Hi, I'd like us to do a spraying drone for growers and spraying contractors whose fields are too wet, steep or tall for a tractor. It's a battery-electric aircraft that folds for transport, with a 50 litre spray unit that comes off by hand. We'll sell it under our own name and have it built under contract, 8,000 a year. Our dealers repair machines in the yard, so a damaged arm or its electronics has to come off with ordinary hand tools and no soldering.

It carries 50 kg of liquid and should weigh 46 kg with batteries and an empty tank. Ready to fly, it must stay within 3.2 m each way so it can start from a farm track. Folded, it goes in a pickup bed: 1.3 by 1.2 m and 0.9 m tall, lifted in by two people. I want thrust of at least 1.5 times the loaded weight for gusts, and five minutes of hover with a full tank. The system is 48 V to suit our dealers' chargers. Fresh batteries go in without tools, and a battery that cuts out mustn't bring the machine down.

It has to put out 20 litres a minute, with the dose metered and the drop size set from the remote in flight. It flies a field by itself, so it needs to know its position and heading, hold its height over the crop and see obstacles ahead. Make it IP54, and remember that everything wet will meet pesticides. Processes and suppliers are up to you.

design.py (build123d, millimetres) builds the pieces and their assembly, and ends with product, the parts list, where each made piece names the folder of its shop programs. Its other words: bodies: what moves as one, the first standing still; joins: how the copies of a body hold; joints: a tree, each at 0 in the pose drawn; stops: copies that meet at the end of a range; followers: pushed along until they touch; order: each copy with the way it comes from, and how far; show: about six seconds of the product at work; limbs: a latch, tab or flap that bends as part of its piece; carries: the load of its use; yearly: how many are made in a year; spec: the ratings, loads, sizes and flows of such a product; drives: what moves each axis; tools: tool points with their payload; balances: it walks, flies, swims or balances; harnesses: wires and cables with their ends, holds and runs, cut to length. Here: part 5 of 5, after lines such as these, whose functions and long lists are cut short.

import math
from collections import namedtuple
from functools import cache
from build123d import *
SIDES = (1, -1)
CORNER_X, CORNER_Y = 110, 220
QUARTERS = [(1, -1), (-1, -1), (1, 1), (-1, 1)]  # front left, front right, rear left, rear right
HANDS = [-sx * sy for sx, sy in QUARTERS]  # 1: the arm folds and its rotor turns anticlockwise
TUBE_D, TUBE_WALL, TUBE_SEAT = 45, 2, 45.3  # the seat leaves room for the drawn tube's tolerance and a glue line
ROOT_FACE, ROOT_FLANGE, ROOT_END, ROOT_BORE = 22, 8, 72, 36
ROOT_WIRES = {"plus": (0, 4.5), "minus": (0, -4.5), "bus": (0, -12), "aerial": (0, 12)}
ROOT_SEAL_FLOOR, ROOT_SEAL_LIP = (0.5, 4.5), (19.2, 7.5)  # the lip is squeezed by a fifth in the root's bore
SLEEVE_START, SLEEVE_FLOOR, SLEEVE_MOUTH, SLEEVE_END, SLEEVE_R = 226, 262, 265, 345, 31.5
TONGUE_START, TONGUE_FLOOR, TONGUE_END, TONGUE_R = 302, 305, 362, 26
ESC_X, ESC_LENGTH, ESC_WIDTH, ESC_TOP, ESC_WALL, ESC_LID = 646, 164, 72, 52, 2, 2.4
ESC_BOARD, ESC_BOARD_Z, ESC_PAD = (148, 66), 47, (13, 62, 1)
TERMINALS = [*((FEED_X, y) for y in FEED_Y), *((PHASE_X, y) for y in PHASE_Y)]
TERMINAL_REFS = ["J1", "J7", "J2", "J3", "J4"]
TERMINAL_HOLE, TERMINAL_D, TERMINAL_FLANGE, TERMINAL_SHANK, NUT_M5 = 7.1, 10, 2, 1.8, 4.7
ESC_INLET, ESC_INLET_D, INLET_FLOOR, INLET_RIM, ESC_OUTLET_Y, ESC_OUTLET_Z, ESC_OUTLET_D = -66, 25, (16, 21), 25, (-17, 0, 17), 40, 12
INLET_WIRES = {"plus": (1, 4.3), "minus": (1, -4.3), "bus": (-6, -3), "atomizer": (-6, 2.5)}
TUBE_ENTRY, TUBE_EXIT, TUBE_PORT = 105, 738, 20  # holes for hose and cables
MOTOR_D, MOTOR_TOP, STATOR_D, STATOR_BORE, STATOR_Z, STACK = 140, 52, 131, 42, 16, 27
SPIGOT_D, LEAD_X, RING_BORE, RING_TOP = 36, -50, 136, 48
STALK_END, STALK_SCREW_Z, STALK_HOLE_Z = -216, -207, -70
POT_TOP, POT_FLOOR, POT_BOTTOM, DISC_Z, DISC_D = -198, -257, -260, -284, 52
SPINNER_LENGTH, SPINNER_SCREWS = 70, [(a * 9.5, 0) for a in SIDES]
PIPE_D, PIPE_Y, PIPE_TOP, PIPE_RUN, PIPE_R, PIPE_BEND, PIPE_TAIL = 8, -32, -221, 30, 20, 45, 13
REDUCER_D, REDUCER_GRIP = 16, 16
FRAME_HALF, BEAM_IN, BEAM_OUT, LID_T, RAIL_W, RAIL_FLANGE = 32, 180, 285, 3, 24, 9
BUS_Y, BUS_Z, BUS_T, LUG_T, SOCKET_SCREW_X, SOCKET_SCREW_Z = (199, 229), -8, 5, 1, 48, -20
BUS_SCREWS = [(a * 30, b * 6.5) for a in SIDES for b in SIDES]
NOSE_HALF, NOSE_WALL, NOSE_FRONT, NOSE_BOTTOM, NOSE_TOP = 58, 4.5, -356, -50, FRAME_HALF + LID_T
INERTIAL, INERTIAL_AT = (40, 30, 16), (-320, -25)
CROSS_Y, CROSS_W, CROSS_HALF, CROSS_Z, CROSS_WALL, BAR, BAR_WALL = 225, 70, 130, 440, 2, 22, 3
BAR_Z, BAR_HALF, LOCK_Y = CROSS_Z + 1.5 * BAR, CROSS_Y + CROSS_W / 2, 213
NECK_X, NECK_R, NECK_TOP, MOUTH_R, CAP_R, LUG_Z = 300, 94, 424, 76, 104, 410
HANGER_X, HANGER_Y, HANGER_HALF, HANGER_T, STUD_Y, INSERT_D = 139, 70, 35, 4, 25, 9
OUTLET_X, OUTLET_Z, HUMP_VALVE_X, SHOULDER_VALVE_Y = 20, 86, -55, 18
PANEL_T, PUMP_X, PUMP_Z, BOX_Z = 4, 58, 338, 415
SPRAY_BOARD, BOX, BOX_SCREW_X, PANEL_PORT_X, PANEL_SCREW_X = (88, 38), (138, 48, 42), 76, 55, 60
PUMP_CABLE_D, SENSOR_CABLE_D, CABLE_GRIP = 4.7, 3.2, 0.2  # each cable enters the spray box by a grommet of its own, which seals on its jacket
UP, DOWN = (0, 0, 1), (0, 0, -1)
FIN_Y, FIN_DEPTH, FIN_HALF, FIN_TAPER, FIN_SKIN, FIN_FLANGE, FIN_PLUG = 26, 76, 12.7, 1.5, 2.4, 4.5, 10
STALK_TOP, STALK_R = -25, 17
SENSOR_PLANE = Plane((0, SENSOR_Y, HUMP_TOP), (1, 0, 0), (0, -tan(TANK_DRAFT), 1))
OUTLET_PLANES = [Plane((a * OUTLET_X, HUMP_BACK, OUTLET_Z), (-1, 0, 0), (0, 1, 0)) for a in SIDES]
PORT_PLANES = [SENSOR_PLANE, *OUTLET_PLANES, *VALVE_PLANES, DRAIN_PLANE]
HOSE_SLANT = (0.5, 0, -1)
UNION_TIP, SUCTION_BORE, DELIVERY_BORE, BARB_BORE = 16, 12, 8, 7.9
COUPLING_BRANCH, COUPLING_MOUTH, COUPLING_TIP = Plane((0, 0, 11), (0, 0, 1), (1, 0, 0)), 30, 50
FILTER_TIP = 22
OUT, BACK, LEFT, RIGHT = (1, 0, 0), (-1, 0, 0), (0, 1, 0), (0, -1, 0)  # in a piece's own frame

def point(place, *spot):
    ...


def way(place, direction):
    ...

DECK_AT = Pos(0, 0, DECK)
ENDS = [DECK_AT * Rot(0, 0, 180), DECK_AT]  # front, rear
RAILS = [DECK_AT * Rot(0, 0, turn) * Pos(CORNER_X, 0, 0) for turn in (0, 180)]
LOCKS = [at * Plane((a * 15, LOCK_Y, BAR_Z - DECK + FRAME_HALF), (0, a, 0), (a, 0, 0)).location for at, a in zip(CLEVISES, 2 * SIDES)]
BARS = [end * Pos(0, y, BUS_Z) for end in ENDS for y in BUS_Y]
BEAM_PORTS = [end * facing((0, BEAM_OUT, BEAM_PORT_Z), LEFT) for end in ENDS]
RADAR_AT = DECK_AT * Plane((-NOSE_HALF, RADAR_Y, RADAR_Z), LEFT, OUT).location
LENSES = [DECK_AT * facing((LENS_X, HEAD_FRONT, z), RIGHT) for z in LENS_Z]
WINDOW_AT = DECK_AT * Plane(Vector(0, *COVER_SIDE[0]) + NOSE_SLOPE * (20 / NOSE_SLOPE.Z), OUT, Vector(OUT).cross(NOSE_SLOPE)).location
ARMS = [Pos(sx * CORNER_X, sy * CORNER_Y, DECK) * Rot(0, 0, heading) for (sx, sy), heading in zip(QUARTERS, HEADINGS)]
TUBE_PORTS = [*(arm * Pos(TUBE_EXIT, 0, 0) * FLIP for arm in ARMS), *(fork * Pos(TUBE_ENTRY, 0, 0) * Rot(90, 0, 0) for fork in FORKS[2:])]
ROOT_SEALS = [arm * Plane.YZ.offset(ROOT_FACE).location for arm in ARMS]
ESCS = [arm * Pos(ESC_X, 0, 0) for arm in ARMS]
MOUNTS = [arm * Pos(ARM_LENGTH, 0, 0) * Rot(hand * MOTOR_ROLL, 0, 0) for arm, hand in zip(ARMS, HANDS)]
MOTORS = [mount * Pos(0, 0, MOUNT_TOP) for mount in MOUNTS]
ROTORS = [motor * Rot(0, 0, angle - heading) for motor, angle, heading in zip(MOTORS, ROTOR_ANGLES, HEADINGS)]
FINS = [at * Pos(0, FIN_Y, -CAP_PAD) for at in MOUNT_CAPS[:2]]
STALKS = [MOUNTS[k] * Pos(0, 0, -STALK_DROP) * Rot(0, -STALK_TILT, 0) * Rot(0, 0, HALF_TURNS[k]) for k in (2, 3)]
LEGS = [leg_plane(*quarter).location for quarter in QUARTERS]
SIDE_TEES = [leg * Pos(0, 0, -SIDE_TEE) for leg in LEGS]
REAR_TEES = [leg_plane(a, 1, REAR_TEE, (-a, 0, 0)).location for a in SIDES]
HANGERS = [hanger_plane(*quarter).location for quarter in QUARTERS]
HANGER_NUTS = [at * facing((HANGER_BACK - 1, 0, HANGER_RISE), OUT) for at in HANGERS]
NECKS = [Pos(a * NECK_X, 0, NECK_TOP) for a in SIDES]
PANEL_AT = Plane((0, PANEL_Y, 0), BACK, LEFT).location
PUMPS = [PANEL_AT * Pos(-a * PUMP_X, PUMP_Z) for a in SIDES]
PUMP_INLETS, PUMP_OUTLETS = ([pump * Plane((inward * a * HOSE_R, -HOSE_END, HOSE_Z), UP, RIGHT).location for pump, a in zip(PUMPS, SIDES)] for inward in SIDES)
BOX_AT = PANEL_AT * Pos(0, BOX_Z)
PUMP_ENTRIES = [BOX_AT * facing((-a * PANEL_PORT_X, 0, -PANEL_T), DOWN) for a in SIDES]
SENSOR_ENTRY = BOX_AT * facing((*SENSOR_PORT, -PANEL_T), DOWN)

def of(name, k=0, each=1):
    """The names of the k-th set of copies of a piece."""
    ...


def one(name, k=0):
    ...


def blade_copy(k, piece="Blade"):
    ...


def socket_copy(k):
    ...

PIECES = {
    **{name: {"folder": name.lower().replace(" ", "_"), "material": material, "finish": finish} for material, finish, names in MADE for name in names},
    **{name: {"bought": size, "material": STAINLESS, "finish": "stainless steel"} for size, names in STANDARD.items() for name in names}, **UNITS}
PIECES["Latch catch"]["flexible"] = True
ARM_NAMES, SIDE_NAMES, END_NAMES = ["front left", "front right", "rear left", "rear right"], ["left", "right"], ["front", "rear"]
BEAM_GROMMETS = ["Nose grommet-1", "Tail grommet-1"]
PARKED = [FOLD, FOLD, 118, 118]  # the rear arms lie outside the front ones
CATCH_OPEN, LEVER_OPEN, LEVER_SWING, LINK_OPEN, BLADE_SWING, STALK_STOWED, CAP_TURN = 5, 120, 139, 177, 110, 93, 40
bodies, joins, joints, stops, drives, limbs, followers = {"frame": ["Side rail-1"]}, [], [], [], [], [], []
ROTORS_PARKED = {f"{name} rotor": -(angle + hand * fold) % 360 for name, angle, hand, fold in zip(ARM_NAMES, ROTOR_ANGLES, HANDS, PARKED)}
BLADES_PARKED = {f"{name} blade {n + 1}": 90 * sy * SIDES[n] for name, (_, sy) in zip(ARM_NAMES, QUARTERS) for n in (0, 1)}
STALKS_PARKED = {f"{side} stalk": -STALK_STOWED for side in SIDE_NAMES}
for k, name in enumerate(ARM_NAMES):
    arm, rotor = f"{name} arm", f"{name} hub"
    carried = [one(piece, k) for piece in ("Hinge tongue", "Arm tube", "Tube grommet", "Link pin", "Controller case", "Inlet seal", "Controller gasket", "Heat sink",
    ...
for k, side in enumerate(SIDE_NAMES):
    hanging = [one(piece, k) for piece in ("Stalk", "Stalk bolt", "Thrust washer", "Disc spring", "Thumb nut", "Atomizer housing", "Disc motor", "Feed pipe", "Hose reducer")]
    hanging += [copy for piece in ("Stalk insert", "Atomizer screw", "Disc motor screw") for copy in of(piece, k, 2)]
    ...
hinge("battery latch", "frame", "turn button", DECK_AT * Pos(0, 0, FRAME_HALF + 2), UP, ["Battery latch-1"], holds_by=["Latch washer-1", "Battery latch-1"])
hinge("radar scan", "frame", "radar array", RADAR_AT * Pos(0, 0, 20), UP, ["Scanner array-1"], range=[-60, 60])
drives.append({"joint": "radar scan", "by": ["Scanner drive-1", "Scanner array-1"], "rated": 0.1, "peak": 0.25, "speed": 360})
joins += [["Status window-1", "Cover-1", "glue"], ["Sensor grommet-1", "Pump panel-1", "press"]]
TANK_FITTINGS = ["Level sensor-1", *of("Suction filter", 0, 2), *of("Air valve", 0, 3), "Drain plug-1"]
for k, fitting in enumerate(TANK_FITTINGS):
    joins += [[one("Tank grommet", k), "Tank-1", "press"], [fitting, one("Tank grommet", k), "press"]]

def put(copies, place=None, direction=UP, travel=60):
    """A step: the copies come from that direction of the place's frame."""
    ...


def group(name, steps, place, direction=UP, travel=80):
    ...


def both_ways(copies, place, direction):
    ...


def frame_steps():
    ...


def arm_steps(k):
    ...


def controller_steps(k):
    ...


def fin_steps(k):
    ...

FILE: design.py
def stalk_steps(k):
    at, mount = STALKS[k], MOUNTS[k + 2]
    head = [put(one("Atomizer housing", k)), put([one("Disc motor", k), one("Disc motor shaft", k)], at, UP, 100), put(of("Disc motor screw", k, 2), at, DOWN),
            put(one("Feed pipe", k), at, DOWN), put(one("Hose reducer", k), at), put(one("Spray disc", k), at, DOWN), put(one("Disc screw", k), at, DOWN)]
    return [put(one("Hose grommet", k), TUBE_PORTS[k + 4], UP, 20), put(one("Stalk bracket", k), mount, DOWN), put(of("Bracket screw", k, 2), mount, DOWN),
            put([one("Stop pin", k), one("Friction washer", k)], at, RIGHT), put(one("Stalk", k), at, RIGHT), put(one("Stalk bolt", k), at, RIGHT),
            *(put(one(piece, k), at, LEFT) for piece in ("Thrust washer", "Disc spring", "Thumb nut")), *both_ways(of("Stalk insert", k, 2), at, OUT),
            *group(f"{SIDE_NAMES[k]} atomizer head", head, at, DOWN), *both_ways(of("Atomizer screw", k, 2), at, OUT)]


def nose_steps():
    at = DECK_AT
    return [put("Nose bracket-1", at, RIGHT), put(of("Nose screw", 0, 4), at, RIGHT), put("Inertial unit-1", at, DOWN), put(of("Inertial unit screw", 0, 2), at, OUT, 20),
            put("Height radar-1", at, DOWN), put(of("Height radar screw", 0, 4), at, DOWN),
            put("Radar head-1", at, BACK, 30), put(of("Head screw", 0, 4), at, BACK), put(["Scanner drive-1", "Scanner array-1"], at, OUT), put(of("Scanner screw", 0, 4), at, BACK),
            put("Radome-1", at, OUT, 180), *both_ways(of("Radome screw", 0, 2), at, UP), put(["Lamp-1", "Camera-1"], at, RIGHT)]


def closing_steps():
    at, steps = DECK_AT, []
    for k, antenna in enumerate(("Satellite antenna", "Cellular antenna")):
        steps += group(f"{END_NAMES[k]} lid", [put(one("Beam lid", k)), put(of(antenna, 0, 2), at), put(of("Antenna nut", k, 2), at, DOWN)], at)
        steps.append(put(of("Lid screw", k, 10), at))
    steps += [put("Computer case-1", at), put(of("Case screw", 0, 4), at), put("Flight board-1", at), put(of("Flight board screw", 0, 4), at),
              put("Head lid-1", at, BACK, 25), put(of("Head lid screw", 0, 5), at, BACK, 25),
              put("Computer gasket-1", at), put("Computer lid-1", at), *group("cover", [put("Cover-1"), put("Status window-1", WINDOW_AT)], at), put(of("Cover screw", 0, 2), at)]
    for k, handle in enumerate(("Left handle-1", "Right handle-1")):
        steps += [put(handle, RAILS[k], OUT, 30), put(of("Handle screw", k, 4), RAILS[k], OUT, 30)]
    return steps


def pump_steps(k):
    at = PUMPS[k]
    rotor_steps = [put(one("Roller carrier", 2 * k)), put(of("Roller pin", k, 3), at)]
    for n in range(3 * k, 3 * k + 3):
        bearings = [put([one("Roller outer ring", 2 * n + end), one("Roller inner ring", 2 * n + end)], at, side, 20) for end, side in enumerate((DOWN, UP))]
        rotor_steps += group(f"roller {n + 1}", [put(one("Pump roller", n)), *bearings], at)
    rotor_steps += [put(one("Roller carrier", 2 * k + 1), at), put(one("Pump hose", k), at, LEFT, 110), put(of("Ear clamp", k, 2), at, RIGHT, 30),
                    put([one("Inlet union", k), one("Outlet union", k)], at, RIGHT, 30)]
    return [put([one("Pump motor", k), one("Pump motor shaft", k)], at, DOWN), put(of("Pump motor screw", k, 4), at), put(one("Pump housing", k), at),
            *group(f"{SIDE_NAMES[k]} rollers", rotor_steps, at), put(one("Pump cover", k), at), put(of("Pump screw", k, 4), at)]


def tee_steps(k):
    at, (name, n) = (SIDE_TEES + REAR_TEES)[k], ("Side tee", k) if k < 4 else ("Rear tee", k - 4)
    return [put(one(f"{name} A", n), at, LEFT, 20), put(one(f"{name} B", n), at, RIGHT, 20), put([one("Tee screw", k), one("Brace screw", k)], at, LEFT, 35),
            put(of("Tee nut", k, 2), at, RIGHT, 15)]


def module_steps():
    at, tank = Location(), [put("Tank-1")]
    for k, (fitting, port) in enumerate(zip(TANK_FITTINGS, PORT_PLANES)):
        tank += [put(one("Tank grommet", k), port.location, UP, 20), put(fitting, port.location, UP, 70 if k else 320)]
    for k, (place, (sx, sy)) in enumerate(zip(HANGERS, QUARTERS)):
        plate = [put(one("Stud plate", k)), put(of("Tank stud", k, 2), place, DOWN, 30), put(one("Stud gasket", k), place, UP, 30)]
        tank += [{"group": f"stud plate {k + 1}", "steps": plate},
                 {"put": [f"@stud plate {k + 1}"], "path": [way(place, (0, 0, -100)), [sx * (NECK_X - HANGER_X), -sy * HANGER_Y, 0], [0, 0, 130]]},
                 put(one("Tank hanger", k), place), put(of("Tank nut", k, 2), place)]
    steps = [put(of("Cross bar", 0, 2)), put(of("Panel nut", 0, 2), at, LEFT), put(of("Crush sleeve", 0, 12), at), put(of("Side bar", 0, 2), at),
             *(put(one("Hanger nut", k), place, UP, 30) for k, place in enumerate(HANGER_NUTS)), put([socket_copy(k) for k in range(4)], at, DOWN), put(of("Corner screw", 0, 8), at),
             put(of("Cross bar screw", 0, 4), at), *group("tank", tank, at, DOWN, 200), *(put(one("Hanger screw", k), place, UP, 30) for k, place in enumerate(HANGER_NUTS))]
    for k, place in enumerate(LEGS):
        steps += [put(one("Leg", k), place, DOWN), put(one("Leg bolt", k), place, BACK, 48), put(one("Leg nut", k), place, OUT, 10), put(one("Foot", k), place, DOWN, 110),
                  put(one("Foot bolt", k), place, BACK, 48), put(one("Foot nut", k), place, OUT, 10)]
    steps += [put("Rear brace-1", at, LEFT), *tee_steps(4), *tee_steps(5)]
    for k, side in enumerate(SIDE_NAMES):
        steps += [*group(f"{side} brace", [put(one("Side brace", k)), put(one("Tank saddle", k), at, LEFT, 320)], at, DOWN), *tee_steps(k), *tee_steps(k + 2)]
    panel = [put("Pump panel-1"), *pump_steps(0), *pump_steps(1), put([*of("Panel grommet", 0, 2), "Sensor grommet-1"], PANEL_AT, DOWN), put(of("Board spacer", 0, 4), PANEL_AT),
             put("Spray board-1", PANEL_AT), put(of("Spray board screw", 0, 4), PANEL_AT)]
    box = [put("Spray box-1"), put("Module socket-1", PANEL_AT), put("Module socket nut-1", PANEL_AT, DOWN)]
    steps += [put(of("Panel spacer", 0, 2), PANEL_AT), {"group": "pumps", "steps": panel}, {"put": ["@pumps"], "path": [[0, 0, 22], [0, 120, 0]]},
              put(of("Upper panel screw", 0, 2), PANEL_AT), put(of("Brace sleeve", 0, 2), PANEL_AT), put(of("Lower panel screw", 0, 2), PANEL_AT),
              *group("spray box", box, PANEL_AT), put(of("Spray box screw", 0, 2), PANEL_AT), put(of("Strainer", 0, 2), at, UP, 90)]
    for k, side in enumerate(SIDE_NAMES):
        built, fitted = group(f"{side} cap", [put(one("Tank cap", k)), put(one("Cap seal", k), at, DOWN), put(one("Vent plug", k), at), put(one("Breather valve", k), at)], at)
        steps += [built, {**fitted, "turn": {"at": point(NECKS[k]), "axis": UP, "angle": CAP_TURN}}]
    return [*group("spray module", steps, at, DOWN), *(step for k, lock in enumerate(LOCKS) for step in (put(one("Lock pin", k), lock, UP, 45), put(one("Spring cotter", k), lock, BACK, 20)))]


def propeller_steps(k):
    at, washers = ROTORS[k], of("Blade washer", k, 4)
    blades = [step for n in (2 * k, 2 * k + 1) for step in group(f"blade {n + 1}", [put(blade_copy(n, "Blade core")), put(blade_copy(n), at)], at)]
    stack = [put(one("Clamp plate", 2 * k)), put(one("Hub spacer", k), at), put(washers[::2], at), *blades, put(washers[1::2], at),
             put(one("Clamp plate", 2 * k + 1), at), put(of("Blade bolt", k, 2), at), put(of("Blade nut", k, 2), at, DOWN)]
    return [*group(f"{ARM_NAMES[k]} propeller", stack, at), put(one("Hub cap", k), at), put(of("Hub screw", k, 4), at)]


order = frame_steps() + nose_steps()
for steps_of, count in ((arm_steps, 4), (stalk_steps, 2), (fin_steps, 2), (controller_steps, 4)):
    order += [step for k in range(count) for step in steps_of(k)]
order += [*closing_steps(), *module_steps(), put(of("Coupling plug", 0, 2), PANEL_AT), *(step for k in range(4) for step in propeller_steps(k)), put(of("Battery", 0, 2), DECK_AT, UP, 400)]
order += [put(copy, DECK_AT) for copy in ("Battery latch-1", "Latch washer-1", "Rubber washer-1", "Latch screw-1")]

# ---------------------------------------------------------------- wiring and hoses
# Rails  48 V: each battery (400 A, with its own switch and cut-out) feeds the bus bars of its beam; two 25 mm2 links join the beams, and carry
#        175 A for the few minutes that the other pack lasts if one cuts out; they are sized for a steady 132 A. Both packs report on the CAN bus, and switch on together only at like voltage.
#        48 V to the task module: 6 A behind a 10 A fuse on the rear power board. 48 V to each atomizer: 8.3 A behind a 10 A fuse in its arm's controller.
#        12 V: both power boards feed the trunk through diodes; the flight board and its sensors take 1.7 A, each sensor behind a resettable fuse.
#        Each board with a processor makes its own 3.3 V; the modem has a 3.8 V converter to itself.
# Rotors: a bridge in each controller reads the angle from the windings. In loaded hover it takes 66 A and gives 94 A rms to each phase lead;
#         feed and leads are sized for the motor's ratings, 91 A at 4 kW and 132 A rms at 20 N m, and carry 200 A for seconds.
# Discs and pumps: drivers in the motors, commanded by the rear controllers and the spray board. Level sensor: spray board.
# Radar with its scan servo, inertial unit, height radar, camera, lamp and six antennas: flight board. One CAN bus joins all boards; a drive stops when its commands cease.
# Liquid: sump, suction filter, suction hose, pump, valved coupling, delivery hose along the rear arm, feed pipe, disc.

harnesses = []
CAN = [("CANH", "AWG26 PTFE yellow", 0.05), ("CANL", "AWG26 PTFE green", 0.05)]
HEAVY_LUG = {"mm2": 25}  # DIN 46234, size 5-25


def on_board(board, k, ref, **more):
    return {"board": one(board, k), "ref": ref, **more}


def on_piece(copy, by, place, at, out, **more):
    return {"on": copy, "by": by, "at": point(place, *at), "out": way(place, out), **more}


def on_bar(beam, pole, side, outer, out=None, **lug):
    """A ring lug under a lug screw; pole 0 is plus. The arms take the screws that face each other, the links and the board's feed the outer ones."""
    x, y = BUS_SCREWS[0]
    return on_piece(one("Bus bar", 2 * beam + pole), "ring M5", BARS[2 * beam + pole], (side * x, y * SIDES[pole ^ outer], BUS_T), out or (side, 0, 0), row=UP, **lug)


def on_terminal(k, n, out, **lug):
    """A ring lug, crimped on after threading, that lies on its nut until the controller's board is screwed down on it."""
    return on_board("Controller board", k, TERMINAL_REFS[n], by="ring M5", at=point(ESCS[k], *TERMINALS[n], ESC_BOARD_Z - TERMINAL_FLANGE),
                    out=way(ESCS[k], out), row=DOWN, fitted_in_place=True, after=one("Controller lug screw", 5 * k + n), **lug)


def hold(place, at, along, **how):
    return {**how, "at": point(place, *at), "along": way(place, along)}


def in_root(k, wire):
    return hold(ROOT_SEALS[k], (*ROOT_WIRES[wire], sum(ROOT_SEAL_FLOOR) / 2), UP, by=one("Root seal", k))


def in_inlet(k, wire, along=UP):
    return hold(ESCS[k] * Pos(ESC_INLET, 0, 0), (*INLET_WIRES[wire], sum(INLET_FLOOR) / 2), along, by=one("Inlet seal", k))


def led(place, *spots, side=1):
    """Where the fitter leads a run."""
    return [point(place, side * x, y, z) for x, y, z in spots]


def waves(reach, z):
    """The way along an arm: a lead lies in waves, which the fold draws straight."""
    inner, outer = ([(start + 48 * n, reach * SIDES[n % 2], z) for n in range(4)] for start in (ROOT_END, SLEEVE_END))
    return [*inner, (SLEEVE_FLOOR, 0, z), (TONGUE_FLOOR, 0, z), *outer]


def pair(plus, size, amps):
    return [(plus, f"{size} red", amps), ("GND", f"{size} black", amps)]


def jacketed(size, d, plus, amps, *signals):
    """A round cable with a supply pair and signal cores."""
    cores = [(plus, "red", amps), ("GND", "black", amps), *((net, colour, 0.01) for net, colour in zip(signals, ("white", "blue")))]
    return {"kind": f"{len(cores)}x{size} PUR flex cable", "d": d, "cores": [[net, str(pin), str(pin), *core] for pin, (net, *core) in enumerate(cores, 1)]}


def lead(name, after, start, end, route, wires=(), cable=None, holds=None, **run):
    """A harness without branches; its wires go from pin to like pin."""
    harness = {"name": name, "after": after, "ends": {"a": start, "b": end}, "holds": holds or {}, "runs": [{"via": ["a", *route, "b"], **run}]}
    if cable:
        harness["cables"] = [{**cable, "from": "a", "to": "b"}]
    else:
        harness["wires"] = [[net, f"a.{pin}", f"b.{pin}", size, amps] for pin, (net, size, amps) in enumerate(wires, 1)]
    harnesses.append(harness)


ARMS_ON, COAX, HOSE = "Fin screw-4", {"kind": "coax 50 ohm", "d": 1.37}, {"kind": "black PU hose", "d": DELIVERY_BORE + 2}
CAN_CABLE = {"kind": "2x0.14 twisted flex cable", "d": 3, "cores": [["CANH", "1", "1", "yellow", 0.05], ["CANL", "2", "2", "green", 0.05]]}
ARM_RUN = 655  # from seal to seal, with the length that the fold draws out
BUS_RUNS = (640, 655)  # the same for the CAN cable in a front arm, and in a rear arm, where it passes round the hose

for k, name in enumerate(ARM_NAMES):
    beam, side, arm, esc = ENDS[k // 2], -HANDS[k], ARMS[k], ESCS[k]
    for pole, (wire, core) in enumerate(zip(("plus", "minus"), pair("+48V", "AWG6 silicone", 91))):
        z, y = ROOT_WIRES[wire][1], INLET_WIRES[wire][1]
        tube_way = led(arm, *waves(side * 14, z), (ESC_X + ESC_INLET - 18, y, -5))
        lead(f"{name} {wire}", ARMS_ON, on_bar(k // 2, pole, side, 0), on_terminal(k, pole, (-1, -0.23 * SIDES[pole], 0)),
             [(99, 95)[pole], "root", ARM_RUN, *tube_way, "tip", 35], [core], holds={"root": in_root(k, wire), "tip": in_inlet(k, wire)})
    tube_way = led(arm, *waves(side * 13, 11 * QUARTERS[k][1]), (ESC_X + ESC_INLET - 24, -3, 0))
    lead(f"{name} bus", ARMS_ON, on_board("Power board", k // 2, "J4" if side > 0 else "J3"), on_board("Controller board", k, "J5", fitted_in_place=True),
         [113, *led(beam, (52, 243, 8), side=side), "root", BUS_RUNS[k // 2], *tube_way, "tip", 80],
         cable=CAN_CABLE, holds={"root": in_root(k, "bus"), "tip": in_inlet(k, "bus")})
    for n, (phase, y) in enumerate(zip("UVW", ESC_OUTLET_Y)):
        lead(f"{name} phase {phase}", ARMS_ON, on_terminal(k, n + 2, OUT, **HEAVY_LUG),
             on_piece(one("Stator", k), "lead", MOTORS[k], (LEAD_X + (3.6 if y else -3.6), 0.4 * y, STATOR_Z - 4), DOWN),
             [41, "wall", 69 if y else 61], [(phase, "25 mm2 silicone black", 132)],
             holds={"wall": hold(esc, (ESC_LENGTH / 2, y, ESC_OUTLET_Z), OUT, by=one("Phase grommet", 3 * k + n))})

for pole, wire in enumerate(pair("+48V", "25 mm2 silicone", 132)):
    length, skew, *bend = [(528, 0.15, (62, 199, -9), (90, 205, -14), (CORNER_X, 186, -9)), (586, 0, (75, 236, -14), (CORNER_X, 212, -14), (CORNER_X + 2, 184, 1))][pole]
    lead(f"{wire[0]} link", "Clevis screw-16", on_bar(0, pole, -1, 1, (-1, skew, 0), **HEAVY_LUG), on_bar(1, pole, 1, 1, (1, skew, 0), **HEAVY_LUG),
         [length, *led(ENDS[0], *bend, side=-1), *led(ENDS[1], *bend[::-1])], [wire], **{"in": "Side rail-1"})

for k, (name, side) in enumerate(zip(END_NAMES, SIDES)):
    harnesses.append({
        "name": f"{name} board feed", "after": one("Lug screw", 8 * k + 7),
        "ends": {"plus": on_bar(k, 0, side, 1, (-side, 0, 0)), "minus": on_bar(k, 1, side, 1, (-side, 0, 0)), "board": on_board("Power board", k, "J1")},
        "holds": {"fork": hold(ENDS[k], (-6, 250, 18), (-0.6, 0.8, 0))},
        "runs": [["plus", 76, *led(ENDS[k], (side * 6, 212, 14)), "fork"], ["minus", 42, "fork"], ["fork", 42, "board"]],
        "wires": [["+48V", "plus.1", "board.2", "AWG16 silicone red", 7], ["GND", "minus.1", "board.1", "AWG16 silicone black", 7]]})
    lead(f"{name} battery data", one("Lug screw", 8 * k + 7), on_piece(one("Battery socket", k), "lead", ENDS[k], (18, sum(BUS_Y) / 2, BUS_Z - 8), OUT), on_board("Power board", k, "J7"),
         [135, *led(ENDS[k], (50, 218, -23), (66, 240, -25), (64, 262, -6), (54, 264, 4))], CAN, cover="twisted")

lead("trunk", "Clevis screw-16", on_board("Power board", 0, "J5"), on_board("Power board", 1, "J5"),
     [706, *led(ENDS[0], (29, 244, 18), (60, 203, 18), (CORNER_X, 197, 0)), *led(ENDS[1], (-CORNER_X, 197, 0), (-60, 203, 20), (29, 244, 20))],
     [*pair("+12V", "AWG22 silicone", 1.7), *CAN], cover="twisted", **{"in": "Side rail-2"})
lead("flight computer", ARMS_ON, on_board("Power board", 0, "J6"), on_board("Flight board", 0, "J1", after="Flight board screw-4"),
     [190, *led(DECK_AT, (-6, -255, 8), (0, -BEAM_OUT, 10), (0, -322, 16), (0, -332, 40), (0, -315, 68))], [*pair("+12V", "AWG22 silicone", 1.7), *CAN], cover="twisted")
lead("inertial unit", ARMS_ON, on_board("Flight board", 0, "J13", after="Flight board screw-4"),
     on_piece("Inertial unit-1", "JST GH 5", DECK_AT, (NOSE_HALF - NOSE_WALL - 8, INERTIAL_AT[0], INERTIAL_AT[1] + INERTIAL[1] / 2), UP, row=LEFT),
     [155, *led(DECK_AT, (10, -305, 69), (6, -340, 50), (12, -340, 28), (38, -326, 16))], [*pair("V_INERTIAL", "AWG26 PTFE", 0.1), *CAN], cover="twisted")

for name, ref, length, end, route, wires in (
        ("radar", "J2", 305, on_piece("Scanner drive-1", "JST PH 4", RADAR_AT, (0, 0, 0), DOWN, row=UP),
         [(-5, -300, 72), (-6, -330, 60), (-8, -338, 30), (-30, -326, -9), (-62, -323, -10), (-90, -350, -18), (-90, -390, -29)], [*pair("V_RADAR", "AWG24 silicone", 1), *CAN]),
        ("height radar", "J3", 150, on_piece("Height radar-1", "JST GH 3", DECK_AT, (16, -330, NOSE_BOTTOM), UP, row=OUT),
         [(14, -310, 64), (12, -334, 45)], [*pair("V_HEIGHT", "AWG26 PTFE", 0.2), ("HEIGHT", "AWG26 PTFE white", 0.01)]),
        ("camera", "J4", 280, on_piece("Camera-1", "JST GH 4", LENSES[1], (0, 0, -24), DOWN, row=OUT),
         [(-16, -310, 62), (-15, -330, 40), (-32, -320, 0), (-62, -319, -5), (-97, -345, -22), (-90, -395, -46)],
         [*pair("V_CAMERA", "AWG26 PTFE", 0.1), ("CAM_TX", "AWG26 PTFE white", 0.01), ("CAM_RX", "AWG26 PTFE blue", 0.01)]),
        ("lamp", "J5", 280, on_piece("Lamp-1", "JST GH 2", LENSES[0], (0, 0, -16), DOWN, row=OUT),
         [(-12, -305, 68), (-13, -338, 45), (-34, -330, 3), (-62, -326, -2), (-83, -360, -4)], [("V_LAMP", "AWG26 PTFE red", 0.25), ("LAMP", "AWG26 PTFE black", 0.25)])):
    lead(name, "Flight board screw-4", on_board("Flight board", 0, ref), end, [length, *led(DECK_AT, *route)], wires, cover="twisted")

for k, side in enumerate(SIDES):
    stud = [(CORNER_X - 25, -CORNER_Y - 4, 15)]
    for n, (piece, length, end, onward) in enumerate((
            ("Satellite antenna", (280, 295)[k], (ARMS[k], (0, 0, NOSE_TOP - 10), DOWN), led(DECK_AT, (40, -250, 22), *stud, side=side)),
            ("Cellular antenna", 790, (ARMS[k + 2], (0, 0, NOSE_TOP - 10), DOWN),
             led(DECK_AT, (30, -235, 25), (95, -200, 20), (CORNER_X, -170, 10), (CORNER_X, 170, 10), (CORNER_X, 205, 13), side=side)),
            ("Radio antenna", (365, 345)[k], (FINS[k], (-side * 21.5, 0, FIN_PLUG / 2), (-side, 0, 0)),
             [*led(DECK_AT, (45, -255, 16), (95, -228, 14), side=side), "root", 815,
              *led(ARMS[k], (120, 0, 13), (SLEEVE_FLOOR, 0, 13), (TONGUE_END, 0, 13), (ESC_X + ESC_INLET, side * 14, -6), (TUBE_EXIT - 20, 0, -10), (TUBE_EXIT + 4, 0, -28))]))):
        nose = led(DECK_AT, (26, -306, 51 + 3 * n), (19, -338 - 3 * n, 44), (8, -325, 19 - 3 * n), (3.5 + 0.8 * n, -BEAM_OUT, 19 - 2.5 * n), side=side)
        lead(f"{SIDE_NAMES[k]} {piece.lower()}", ARMS_ON, on_board("Flight board", 0, f"J{6 + 2 * n + k}", exit=RIGHT, after="Flight board screw-4"),
             on_piece(one(piece, k), "lead", *end), [length, *nose, *onward], cable=COAX, holds={"root": in_root(k, "aerial")} if "root" in onward else {})

    arm, stalk, hand = ARMS[k + 2], STALKS[k], HANDS[k + 2]
    lead(f"{SIDE_NAMES[k]} atomizer", ARMS_ON, on_board("Controller board", k + 2, "J6", fitted_in_place=True),
         on_piece(one("Disc motor", k), "lead", stalk, (0, 0, POT_FLOOR + SPINNER_LENGTH), UP),
         [80, "seal", 490, *led(ESCS[k + 2], (ESC_INLET - 4, 9, 7), (ESC_INLET + 8, 13, 5), (ESC_INLET + 30, 8, 8)),
          *led(arm, (TUBE_EXIT - 16, 0, 4), (TUBE_EXIT, -hand * 5, -30)),
          *led(stalk, (0, -36, STALK_HOLE_Z + 14), (0, -STALK_R, STALK_HOLE_Z), (0, 0, STALK_HOLE_Z - 25))],
         [*pair("DISC", "AWG20 silicone", 8.3), ("DISC_PWM", "AWG22 PTFE white", 0.01)], cover="sleeve", holds={"seal": in_inlet(k + 2, "atomizer", DOWN)})

    entry, cable = PUMP_ENTRIES[k], jacketed(0.34, PUMP_CABLE_D, f"PUMP_{k + 1}", 3, f"PWM_{k + 1}", f"TACH_{k + 1}")
    harnesses.append({
        "name": f"{SIDE_NAMES[k]} pump", "after": "Spray board screw-4",
        "ends": {"a": on_board("Spray board", 0, f"J{k + 2}", keyed="each lead reaches only its own socket", fitted_in_place=True),
                 "jacket": hold(entry, (0, 0, -17), UP, by="strip"), "b": on_piece(one("Pump motor", k), "lead", PUMPS[k], (0, 24, -60), LEFT)},
        "holds": {"wall": hold(entry, (0, 0, -PANEL_T / 2), UP, by=one("Panel grommet", k))},
        "runs": [["a", 50, *led(BOX_AT, (-side * 43, 0, 31)), "jacket"], ["jacket", 15, "wall", 90, "b"]],
        "wires": [[net, f"a.{pin}", f"jacket.{pin}", f"0.34 mm2 flex {colour}", amps] for net, pin, _, colour, amps in cable["cores"]],
        "cables": [{**cable, "from": "jacket", "to": "b"}]})
    inlet = on_piece(one("Inlet union", k), "fitting", PUMP_INLETS[k], (0, 0, UNION_TIP), UP)
    outlet = on_piece(one("Coupling plug", k), "fitting", PUMP_OUTLETS[k] * COUPLING_BRANCH.location, (0, 0, COUPLING_TIP), UP, after="Coupling plug-2")
    lead(f"{SIDE_NAMES[k]} suction hose", "Lower panel screw-2", on_piece(one("Suction filter", k), "fitting", OUTLET_PLANES[k].location, (0, 0, FILTER_TIP), UP), inlet,
         [540, *led(Location(), (OUTLET_X, 40, 92), (24, 250, 160), side=side)], cable={**HOSE, "d": SUCTION_BORE + 4})
    holds = {"entry": hold(TUBE_PORTS[k + 4], (0, 0, TUBE_D / 2 - 1), HOSE_SLANT, by=one("Hose grommet", k)), "stalk": hold(stalk, (0, -24.2, -145), DOWN, tie=one("Stalk", k))}
    lead(f"{SIDE_NAMES[k]} delivery hose", ARMS_ON, outlet, on_piece(one("Hose reducer", k), "fitting", stalk, (0, PIPE_Y, PIPE_TOP + REDUCER_GRIP + 4), UP),
         [385, *led(Location(), (95, 385, 310), (100, 378, 480), side=side), "entry",
          895, *led(arm, (SLEEVE_FLOOR, 0, -13), (TONGUE_END, 0, -13), (ESC_X + ESC_INLET, 0, -14), (TUBE_EXIT - 40, 0, 8)),
          *led(TUBE_PORTS[k + 2], (0, hand * 2, TUBE_D / 2 - 1)), "stalk", 57],
         cable=HOSE, holds=holds)

MODULE_WIRES = [*pair("MODULE", "AWG18 silicone", 6), ("CANH", "AWG22 silicone yellow", 0.05), ("CANL", "AWG22 silicone green", 0.05)]
lead("task module", ARMS_ON, on_board("Power board", 1, "J2", fitted_in_place=True),
     on_piece("Module socket-1", "M12 power 4", BOX_AT, (0, 0, BOX[2] + 14), UP, exit=UP, after="Lock pin-4"),
     [48, "tail", 180, *led(DECK_AT, (0, 340, -20))], MODULE_WIRES, cover="sleeve", holds={"tail": hold(BEAM_PORTS[1], (0, 0, -1), UP, by=BEAM_GROMMETS[1])})
lead("module socket", "Lower panel screw-2", on_board("Spray board", 0, "J1"), on_piece("Module socket-1", "lead", BOX_AT, (0, 0, BOX[2] - 10), DOWN, pitch=2.4, row=OUT),
     [65, *led(BOX_AT, (-22, 0, 33), (-12, 12, 22))], MODULE_WIRES)
lead("level sensor", "Lower panel screw-2", on_board("Spray board", 0, "J4", fitted_in_place=True), on_piece("Level sensor-1", "lead", SENSOR_PLANE.location, (28.4, 0, 9), OUT),
     [76, *led(BOX_AT, (-38, 15, 33)), "wall", 188, *led(SENSOR_ENTRY, (0, 0, 78)), "rear", 250, "front", 165],
     cable=jacketed(0.14, SENSOR_CABLE_D, "+5V", 0.01, "LEVEL"),
     holds={"wall": hold(SENSOR_ENTRY, (0, 0, -PANEL_T / 2), UP, by="Sensor grommet-1"),
            **{name: hold(Location(), (CORNER_X, y, BAR_Z - BAR / 2 - 2), RIGHT, tie="Side bar-1") for name, y in (("rear", 120), ("front", -120))}})


# ---------------------------------------------------------------- product

def spraying(turns):
    """Where the drives stand after so many turns of the rotors."""
    rotors = {f"{name} rotor": ROTORS_PARKED[f"{name} rotor"] + hand * 360 * turns for name, hand in zip(ARM_NAMES, HANDS)}
    return {**rotors, **{f"{side} {what}": rate * turns for side, a in zip(SIDE_NAMES, SIDES) for what, rate in (("disc", -720), ("pump", a * 120))}}


product = {
    "name": "Agricultural spraying drone, 50 litres",
    "yearly": 8000,
    "pieces": PIECES,
    "bodies": bodies,
    "joins": joins,
    "joints": joints,
    "stops": stops,
    "limbs": limbs,
    "followers": followers,
    "drives": drives,
    "balances": True,  # it flies
    "tools": [{"on": "Tank-1", "at": [0, 0, 270], "payload_kg": 50}],
    "carries": [{"on": ["Tank-1"], "newtons": 490}],
    "harnesses": harnesses,
    "order": order,
    "show": [
        {"move": {**spraying(3), "radar scan": 60}, "seconds": 1.5, "steady": True},
        {"move": {**spraying(6), "radar scan": -60}, "seconds": 1.5, "steady": True},
        {"move": {**spraying(7), "radar scan": 0, **{f"{name} catch": CATCH_OPEN for name in ARM_NAMES}}, "seconds": 1},
        {"move": {**BLADES_PARKED, **STALKS_PARKED, **{f"{name} lever": LEVER_OPEN for name in ARM_NAMES}}, "seconds": 1},
        {"move": {f"{name} {what}": angle for name in ARM_NAMES for what, angle in (("link", 60), ("catch", 0))}, "seconds": 0.4},
        {"move": {f"{name} fold": fold for name, fold in zip(ARM_NAMES[:2], PARKED)}, "seconds": 1},
        {"move": {f"{name} fold": fold for name, fold in zip(ARM_NAMES[2:], PARKED[2:])}, "seconds": 1}],
    # Lids without a gasket are bedded on sealant, which isn't drawn
    "spec": {"grams": 46000, "volts": 48, "ip": 54, "loads": [{"on": "Motor mount-1", "newtons": 440, "way": UP, "at": point(MOTORS[0])}],
             "flows": [{"of": "water", "bar": 0.05, "in": [a * NECK_X, 0, 320], "out": point(at.location, 0, 0, FILTER_TIP - 2), "bore": 7} for a, at in zip(SIDES, OUTLET_PLANES)]},
}
